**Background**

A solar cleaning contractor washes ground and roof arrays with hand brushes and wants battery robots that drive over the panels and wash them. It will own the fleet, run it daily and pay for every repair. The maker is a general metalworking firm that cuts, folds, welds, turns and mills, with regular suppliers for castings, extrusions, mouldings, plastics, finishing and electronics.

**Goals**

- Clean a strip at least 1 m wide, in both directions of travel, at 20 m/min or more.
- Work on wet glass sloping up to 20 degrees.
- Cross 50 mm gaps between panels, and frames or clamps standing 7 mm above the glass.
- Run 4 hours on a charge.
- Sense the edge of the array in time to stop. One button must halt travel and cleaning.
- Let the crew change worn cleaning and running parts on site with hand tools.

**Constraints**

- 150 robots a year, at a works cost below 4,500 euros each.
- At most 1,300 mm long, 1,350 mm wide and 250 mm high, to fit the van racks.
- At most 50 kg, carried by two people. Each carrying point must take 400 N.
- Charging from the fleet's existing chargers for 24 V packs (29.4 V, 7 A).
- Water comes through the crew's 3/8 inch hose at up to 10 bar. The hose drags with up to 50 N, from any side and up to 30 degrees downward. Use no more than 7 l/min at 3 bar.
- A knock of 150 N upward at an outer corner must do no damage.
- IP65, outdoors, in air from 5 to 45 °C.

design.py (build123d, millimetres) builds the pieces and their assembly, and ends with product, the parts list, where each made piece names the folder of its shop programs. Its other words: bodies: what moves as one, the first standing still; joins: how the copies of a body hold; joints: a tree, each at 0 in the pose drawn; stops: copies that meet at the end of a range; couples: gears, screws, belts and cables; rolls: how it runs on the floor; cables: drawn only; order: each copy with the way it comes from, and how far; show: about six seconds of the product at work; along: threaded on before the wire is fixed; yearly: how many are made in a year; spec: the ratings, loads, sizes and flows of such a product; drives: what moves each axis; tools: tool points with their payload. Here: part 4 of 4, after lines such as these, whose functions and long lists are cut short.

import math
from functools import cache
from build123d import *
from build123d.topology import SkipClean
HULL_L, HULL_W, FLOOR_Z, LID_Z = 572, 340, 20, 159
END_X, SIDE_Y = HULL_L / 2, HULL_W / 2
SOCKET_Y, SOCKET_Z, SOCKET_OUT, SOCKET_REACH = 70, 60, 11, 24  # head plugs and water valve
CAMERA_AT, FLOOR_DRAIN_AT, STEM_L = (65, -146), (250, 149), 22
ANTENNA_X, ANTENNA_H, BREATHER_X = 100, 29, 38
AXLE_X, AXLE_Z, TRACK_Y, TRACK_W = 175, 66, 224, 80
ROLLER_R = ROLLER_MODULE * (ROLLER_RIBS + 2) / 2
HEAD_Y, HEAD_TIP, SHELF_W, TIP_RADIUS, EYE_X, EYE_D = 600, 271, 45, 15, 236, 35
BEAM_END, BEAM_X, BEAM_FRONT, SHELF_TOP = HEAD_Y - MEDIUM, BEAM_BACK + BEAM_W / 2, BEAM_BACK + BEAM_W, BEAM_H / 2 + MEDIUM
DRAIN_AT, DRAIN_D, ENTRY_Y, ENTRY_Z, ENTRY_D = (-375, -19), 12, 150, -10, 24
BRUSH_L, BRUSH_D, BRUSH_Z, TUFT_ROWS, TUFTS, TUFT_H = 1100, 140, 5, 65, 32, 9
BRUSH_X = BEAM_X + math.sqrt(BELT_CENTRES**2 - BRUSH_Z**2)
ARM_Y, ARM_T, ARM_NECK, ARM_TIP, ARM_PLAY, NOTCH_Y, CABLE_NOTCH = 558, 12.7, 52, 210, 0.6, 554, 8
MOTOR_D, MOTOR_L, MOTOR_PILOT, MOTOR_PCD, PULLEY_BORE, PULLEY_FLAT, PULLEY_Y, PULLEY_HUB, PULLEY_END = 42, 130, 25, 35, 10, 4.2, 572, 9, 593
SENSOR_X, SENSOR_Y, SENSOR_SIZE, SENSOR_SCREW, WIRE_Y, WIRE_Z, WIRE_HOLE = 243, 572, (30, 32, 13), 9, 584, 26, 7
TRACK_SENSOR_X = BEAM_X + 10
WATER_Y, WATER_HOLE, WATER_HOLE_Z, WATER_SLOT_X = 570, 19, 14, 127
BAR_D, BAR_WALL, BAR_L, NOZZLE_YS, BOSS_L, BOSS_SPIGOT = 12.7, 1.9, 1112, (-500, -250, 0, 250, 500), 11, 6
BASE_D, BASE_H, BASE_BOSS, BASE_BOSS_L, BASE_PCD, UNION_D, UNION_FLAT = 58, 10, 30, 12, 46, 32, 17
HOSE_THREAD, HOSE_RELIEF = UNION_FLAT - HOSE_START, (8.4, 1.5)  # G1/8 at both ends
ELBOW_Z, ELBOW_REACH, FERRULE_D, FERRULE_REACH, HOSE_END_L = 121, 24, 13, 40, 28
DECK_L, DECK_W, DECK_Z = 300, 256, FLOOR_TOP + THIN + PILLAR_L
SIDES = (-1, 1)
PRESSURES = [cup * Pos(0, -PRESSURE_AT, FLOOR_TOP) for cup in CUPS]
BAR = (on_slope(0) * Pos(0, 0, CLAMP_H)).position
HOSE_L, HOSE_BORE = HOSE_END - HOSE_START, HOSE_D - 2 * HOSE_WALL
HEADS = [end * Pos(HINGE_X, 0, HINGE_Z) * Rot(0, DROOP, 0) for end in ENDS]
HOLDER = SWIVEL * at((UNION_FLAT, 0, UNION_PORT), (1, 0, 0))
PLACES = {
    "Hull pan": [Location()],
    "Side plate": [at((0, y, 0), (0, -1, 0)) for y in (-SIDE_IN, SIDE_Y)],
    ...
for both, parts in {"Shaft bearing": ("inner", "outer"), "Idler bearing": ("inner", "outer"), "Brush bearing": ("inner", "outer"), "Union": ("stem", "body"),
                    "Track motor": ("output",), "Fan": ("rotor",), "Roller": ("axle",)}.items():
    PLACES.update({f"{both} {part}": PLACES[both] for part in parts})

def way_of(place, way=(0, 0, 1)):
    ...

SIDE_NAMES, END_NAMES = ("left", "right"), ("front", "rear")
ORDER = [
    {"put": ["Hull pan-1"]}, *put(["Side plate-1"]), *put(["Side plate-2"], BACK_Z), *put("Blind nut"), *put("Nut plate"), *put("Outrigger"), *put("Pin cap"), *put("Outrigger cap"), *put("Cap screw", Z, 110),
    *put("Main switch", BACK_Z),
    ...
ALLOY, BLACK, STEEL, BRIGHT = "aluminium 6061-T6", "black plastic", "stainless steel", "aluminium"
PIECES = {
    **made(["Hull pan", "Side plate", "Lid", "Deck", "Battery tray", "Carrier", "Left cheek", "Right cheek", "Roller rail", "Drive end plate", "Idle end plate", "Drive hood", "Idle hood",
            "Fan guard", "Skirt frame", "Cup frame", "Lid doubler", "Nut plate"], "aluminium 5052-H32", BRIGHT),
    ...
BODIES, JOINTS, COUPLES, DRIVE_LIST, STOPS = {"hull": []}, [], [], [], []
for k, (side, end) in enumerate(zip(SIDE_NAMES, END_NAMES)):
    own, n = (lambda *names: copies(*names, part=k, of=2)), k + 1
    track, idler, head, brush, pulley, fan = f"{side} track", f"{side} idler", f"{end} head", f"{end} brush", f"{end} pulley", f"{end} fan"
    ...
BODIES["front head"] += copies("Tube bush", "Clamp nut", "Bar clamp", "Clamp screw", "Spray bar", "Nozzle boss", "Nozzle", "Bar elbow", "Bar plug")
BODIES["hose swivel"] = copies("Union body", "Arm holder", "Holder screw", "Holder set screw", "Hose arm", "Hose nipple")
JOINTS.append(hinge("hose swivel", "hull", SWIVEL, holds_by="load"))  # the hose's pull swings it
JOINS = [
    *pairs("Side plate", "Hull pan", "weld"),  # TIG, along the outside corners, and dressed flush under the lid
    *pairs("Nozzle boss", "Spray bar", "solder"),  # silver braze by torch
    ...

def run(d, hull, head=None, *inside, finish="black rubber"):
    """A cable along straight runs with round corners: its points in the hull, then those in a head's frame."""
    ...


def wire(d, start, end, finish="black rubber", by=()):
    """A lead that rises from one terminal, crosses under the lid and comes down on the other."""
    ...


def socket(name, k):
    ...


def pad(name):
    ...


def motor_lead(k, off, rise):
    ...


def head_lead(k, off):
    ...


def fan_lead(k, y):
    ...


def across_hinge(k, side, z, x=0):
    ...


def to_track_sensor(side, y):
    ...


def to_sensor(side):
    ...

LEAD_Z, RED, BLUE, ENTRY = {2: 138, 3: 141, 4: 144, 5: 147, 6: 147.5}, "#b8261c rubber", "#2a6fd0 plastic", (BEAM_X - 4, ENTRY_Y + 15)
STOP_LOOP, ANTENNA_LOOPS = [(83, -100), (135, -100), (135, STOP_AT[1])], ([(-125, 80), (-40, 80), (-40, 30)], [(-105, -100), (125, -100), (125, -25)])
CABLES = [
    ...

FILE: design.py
    *[lead for k in (0, 1) for lead in (
        wire(6, socket("Track driver", 3 + k), motor_lead(k, 0, 24)), wire(4, pad(f"brake {k + 1}"), motor_lead(k, 8, 36)),
        wire(5, socket("Brush driver", 4 * k), head_lead(k, 3)), wire(4, pad(f"head {k + 1}"), head_lead(k, -4), by=[(DECK_L / 2, 45)] * k),
        wire(4, socket("Terminal block", 4 + k), fan_lead(k, SIDES[k] * 7)), wire(3, pad(f"fan {k + 1}"), fan_lead(k, -SIDES[k] * 7)),
        wire(3, pad(f"pressure {k + 1}"), [tuple((PRESSURES[k] * Pos(0, 0, 28)).position)]), wire(2, socket("Radio", k), [(SIDES[k] * ANTENNA_X, 0, LID_Z - 8)], by=ANTENNA_LOOPS[k]),
        run(5, across_hinge(k, 1, 0), k, (*ENTRY, ENTRY_Z), (BEAM_X, ARM_Y - MOTOR_L - 60, 0), (BEAM_X, ARM_Y - MOTOR_L, 0)),
        run(4, across_hinge(k, 1, -5), k, (*ENTRY, ENTRY_Z - 5), (BEAM_X, ARM_Y - MOTOR_L - 40, WIRE_Z), *to_sensor(1)),
        run(4, across_hinge(k, 1, 5), k, (ENTRY[0] + 16, ENTRY[1] + 12, ENTRY_Z + 5), (BEAM_X + 8, ENTRY[1] + 12, WIRE_Z), *to_sensor(-1)),
        run(3, across_hinge(k, 1, 0, -4.5), k, (ENTRY[0] - 4.5, ENTRY[1], ENTRY_Z), *to_track_sensor(1, TRACK_Y - 24)),
        run(3, across_hinge(k, 1, 0, 4.5), k, (TRACK_SENSOR_X, ENTRY[1] + 7, ENTRY_Z), *to_track_sensor(-1, ENTRY[1] + 7)))],
    # Water. Inside the hull, one braided hose with crimped and threaded ends, from the swivel to the valve; outside, 8 mm polyurethane tube from the valve to the open spray bar
    run(9.5, [(FERRULE_REACH, 0, ELBOW_Z), (FERRULE_REACH + 36, 0, ELBOW_Z), (FERRULE_REACH + 36, SOCKET_Y, ELBOW_Z), (-DECK_L / 2 - 15, SOCKET_Y, ELBOW_Z),
              *[(STEM_L + HOSE_END_L - END_X + x, SOCKET_Y, SOCKET_Z) for x in (24, 0)]], finish=STEEL),
    run(8, across_hinge(0, -1, 0), 0, (ENTRY[0], -ENTRY[1], ENTRY_Z), (BEAM_X - 8, -WATER_Y, ENTRY_Z + 2), (BRUSH_X - 12, -WATER_Y, BAR.Z), (BAR.X - ELBOW_REACH, -WATER_Y, BAR.Z), finish=BLUE)]


def mouth(name, *point):
    return [round(v, 2) for v in (PLACES[name][0] * Pos(*point)).position]


def driven(distance, turns, swivel):
    return {"roll": distance, "hose swivel": swivel, **{f"{end} {part}": 360 * turns * k for end in END_NAMES for part, k in (("brush", 1), ("fan", 2))},
            **{name: round(math.degrees(distance / ROLLER_R)) for name in BODIES if "roller" in name}}


product = {
    "name": "Tracked solar panel cleaning robot",
    "yearly": 150,
    "pieces": PIECES,
    "bodies": BODIES,
    "joins": JOINS,
    "joints": JOINTS,
    "stops": STOPS,
    "couples": COUPLES,
    "drives": DRIVE_LIST,
    "tools": [{"on": f"Beam-{k + 1}", "at": list((head * Pos(BRUSH_X, 0, BRUSH_Z - BRUSH_D / 2)).position), "payload_kg": 0} for k, head in enumerate(HEADS)],
    "rolls": {"along": [-1, 0, 0], "wheels": [["left track", "Drive wheel-1"], ["right track", "Drive wheel-2"], ["left idler", "Idler tyre-1"], ["right idler", "Idler tyre-3"]]},
    "cables": CABLES,
    "order": ORDER,
    "show": [{"move": {"front head": 10, "rear head": 10}, "seconds": 0.7}, {"move": {"front head": 0, "rear head": 0, **driven(0, 1, 0)}, "seconds": 0.7},
             {"move": driven(600, 7, 70), "seconds": 2.4, "steady": True}, {"move": driven(0, 13, 180), "seconds": 2.4, "steady": True}],
    "spec": {"grams": 38000,
             "size": [None, 2 * HEAD_Y, None], "volts": 24,
             "watts": 190, "run_hours": 4,  # on 80% of the pack: tracks 40, brushes 50, fans 72 for 3.5 kPa and 145 N of suction, coils 19, electronics 9
             "ip": 65,  # flanges and screws that stay on the hull and lid are bedded in sealant, which isn't drawn
             "flows": [{"of": "water", "bar": 10, "bore": 6, "in": mouth("Hose nipple", 0, 0, 12), "out": mouth("Swivel elbow", FERRULE_REACH - 2, 0, LID_Z - BASE_BOSS_L - ELBOW_Z)},
                       {"of": "water", "bar": 10, "bore": 5, "in": mouth("Hose end", 0, 0, HOSE_END_L - 2), "out": mouth("Valve", SOCKET_REACH - 2, 0, SOCKET_OUT)},
                       {"of": "water", "bar": 10, "bore": 1, "in": mouth("Bar elbow", ELBOW_REACH - 2, 0, WATER_Y - BAR_L / 2), "out": mouth("Nozzle", 0, 0, 6)}],
             "loads": [{"on": "Handle-1", "newtons": 400, "way": [0, 0, 1]}, {"in": "Spray bar-1", "bar": 10}, {"in": "Hose arm-1", "bar": 10},
                       {"on": "Hose arm-1", "newtons": 50, "way": way_of(HOLDER, (0, -0.5, 0.866)), "at": mouth("Hose arm", 0, 0, HOSE_L - HOSE_THREAD)},  # the hose's drag, 30 degrees down
                       {"on": "Idle end plate-1", "newtons": 150, "way": [0, 0, 1], "at": mouth("Idle end plate", HEAD_TIP - TIP_RADIUS, -HEAD_Y, 0)}]},
}
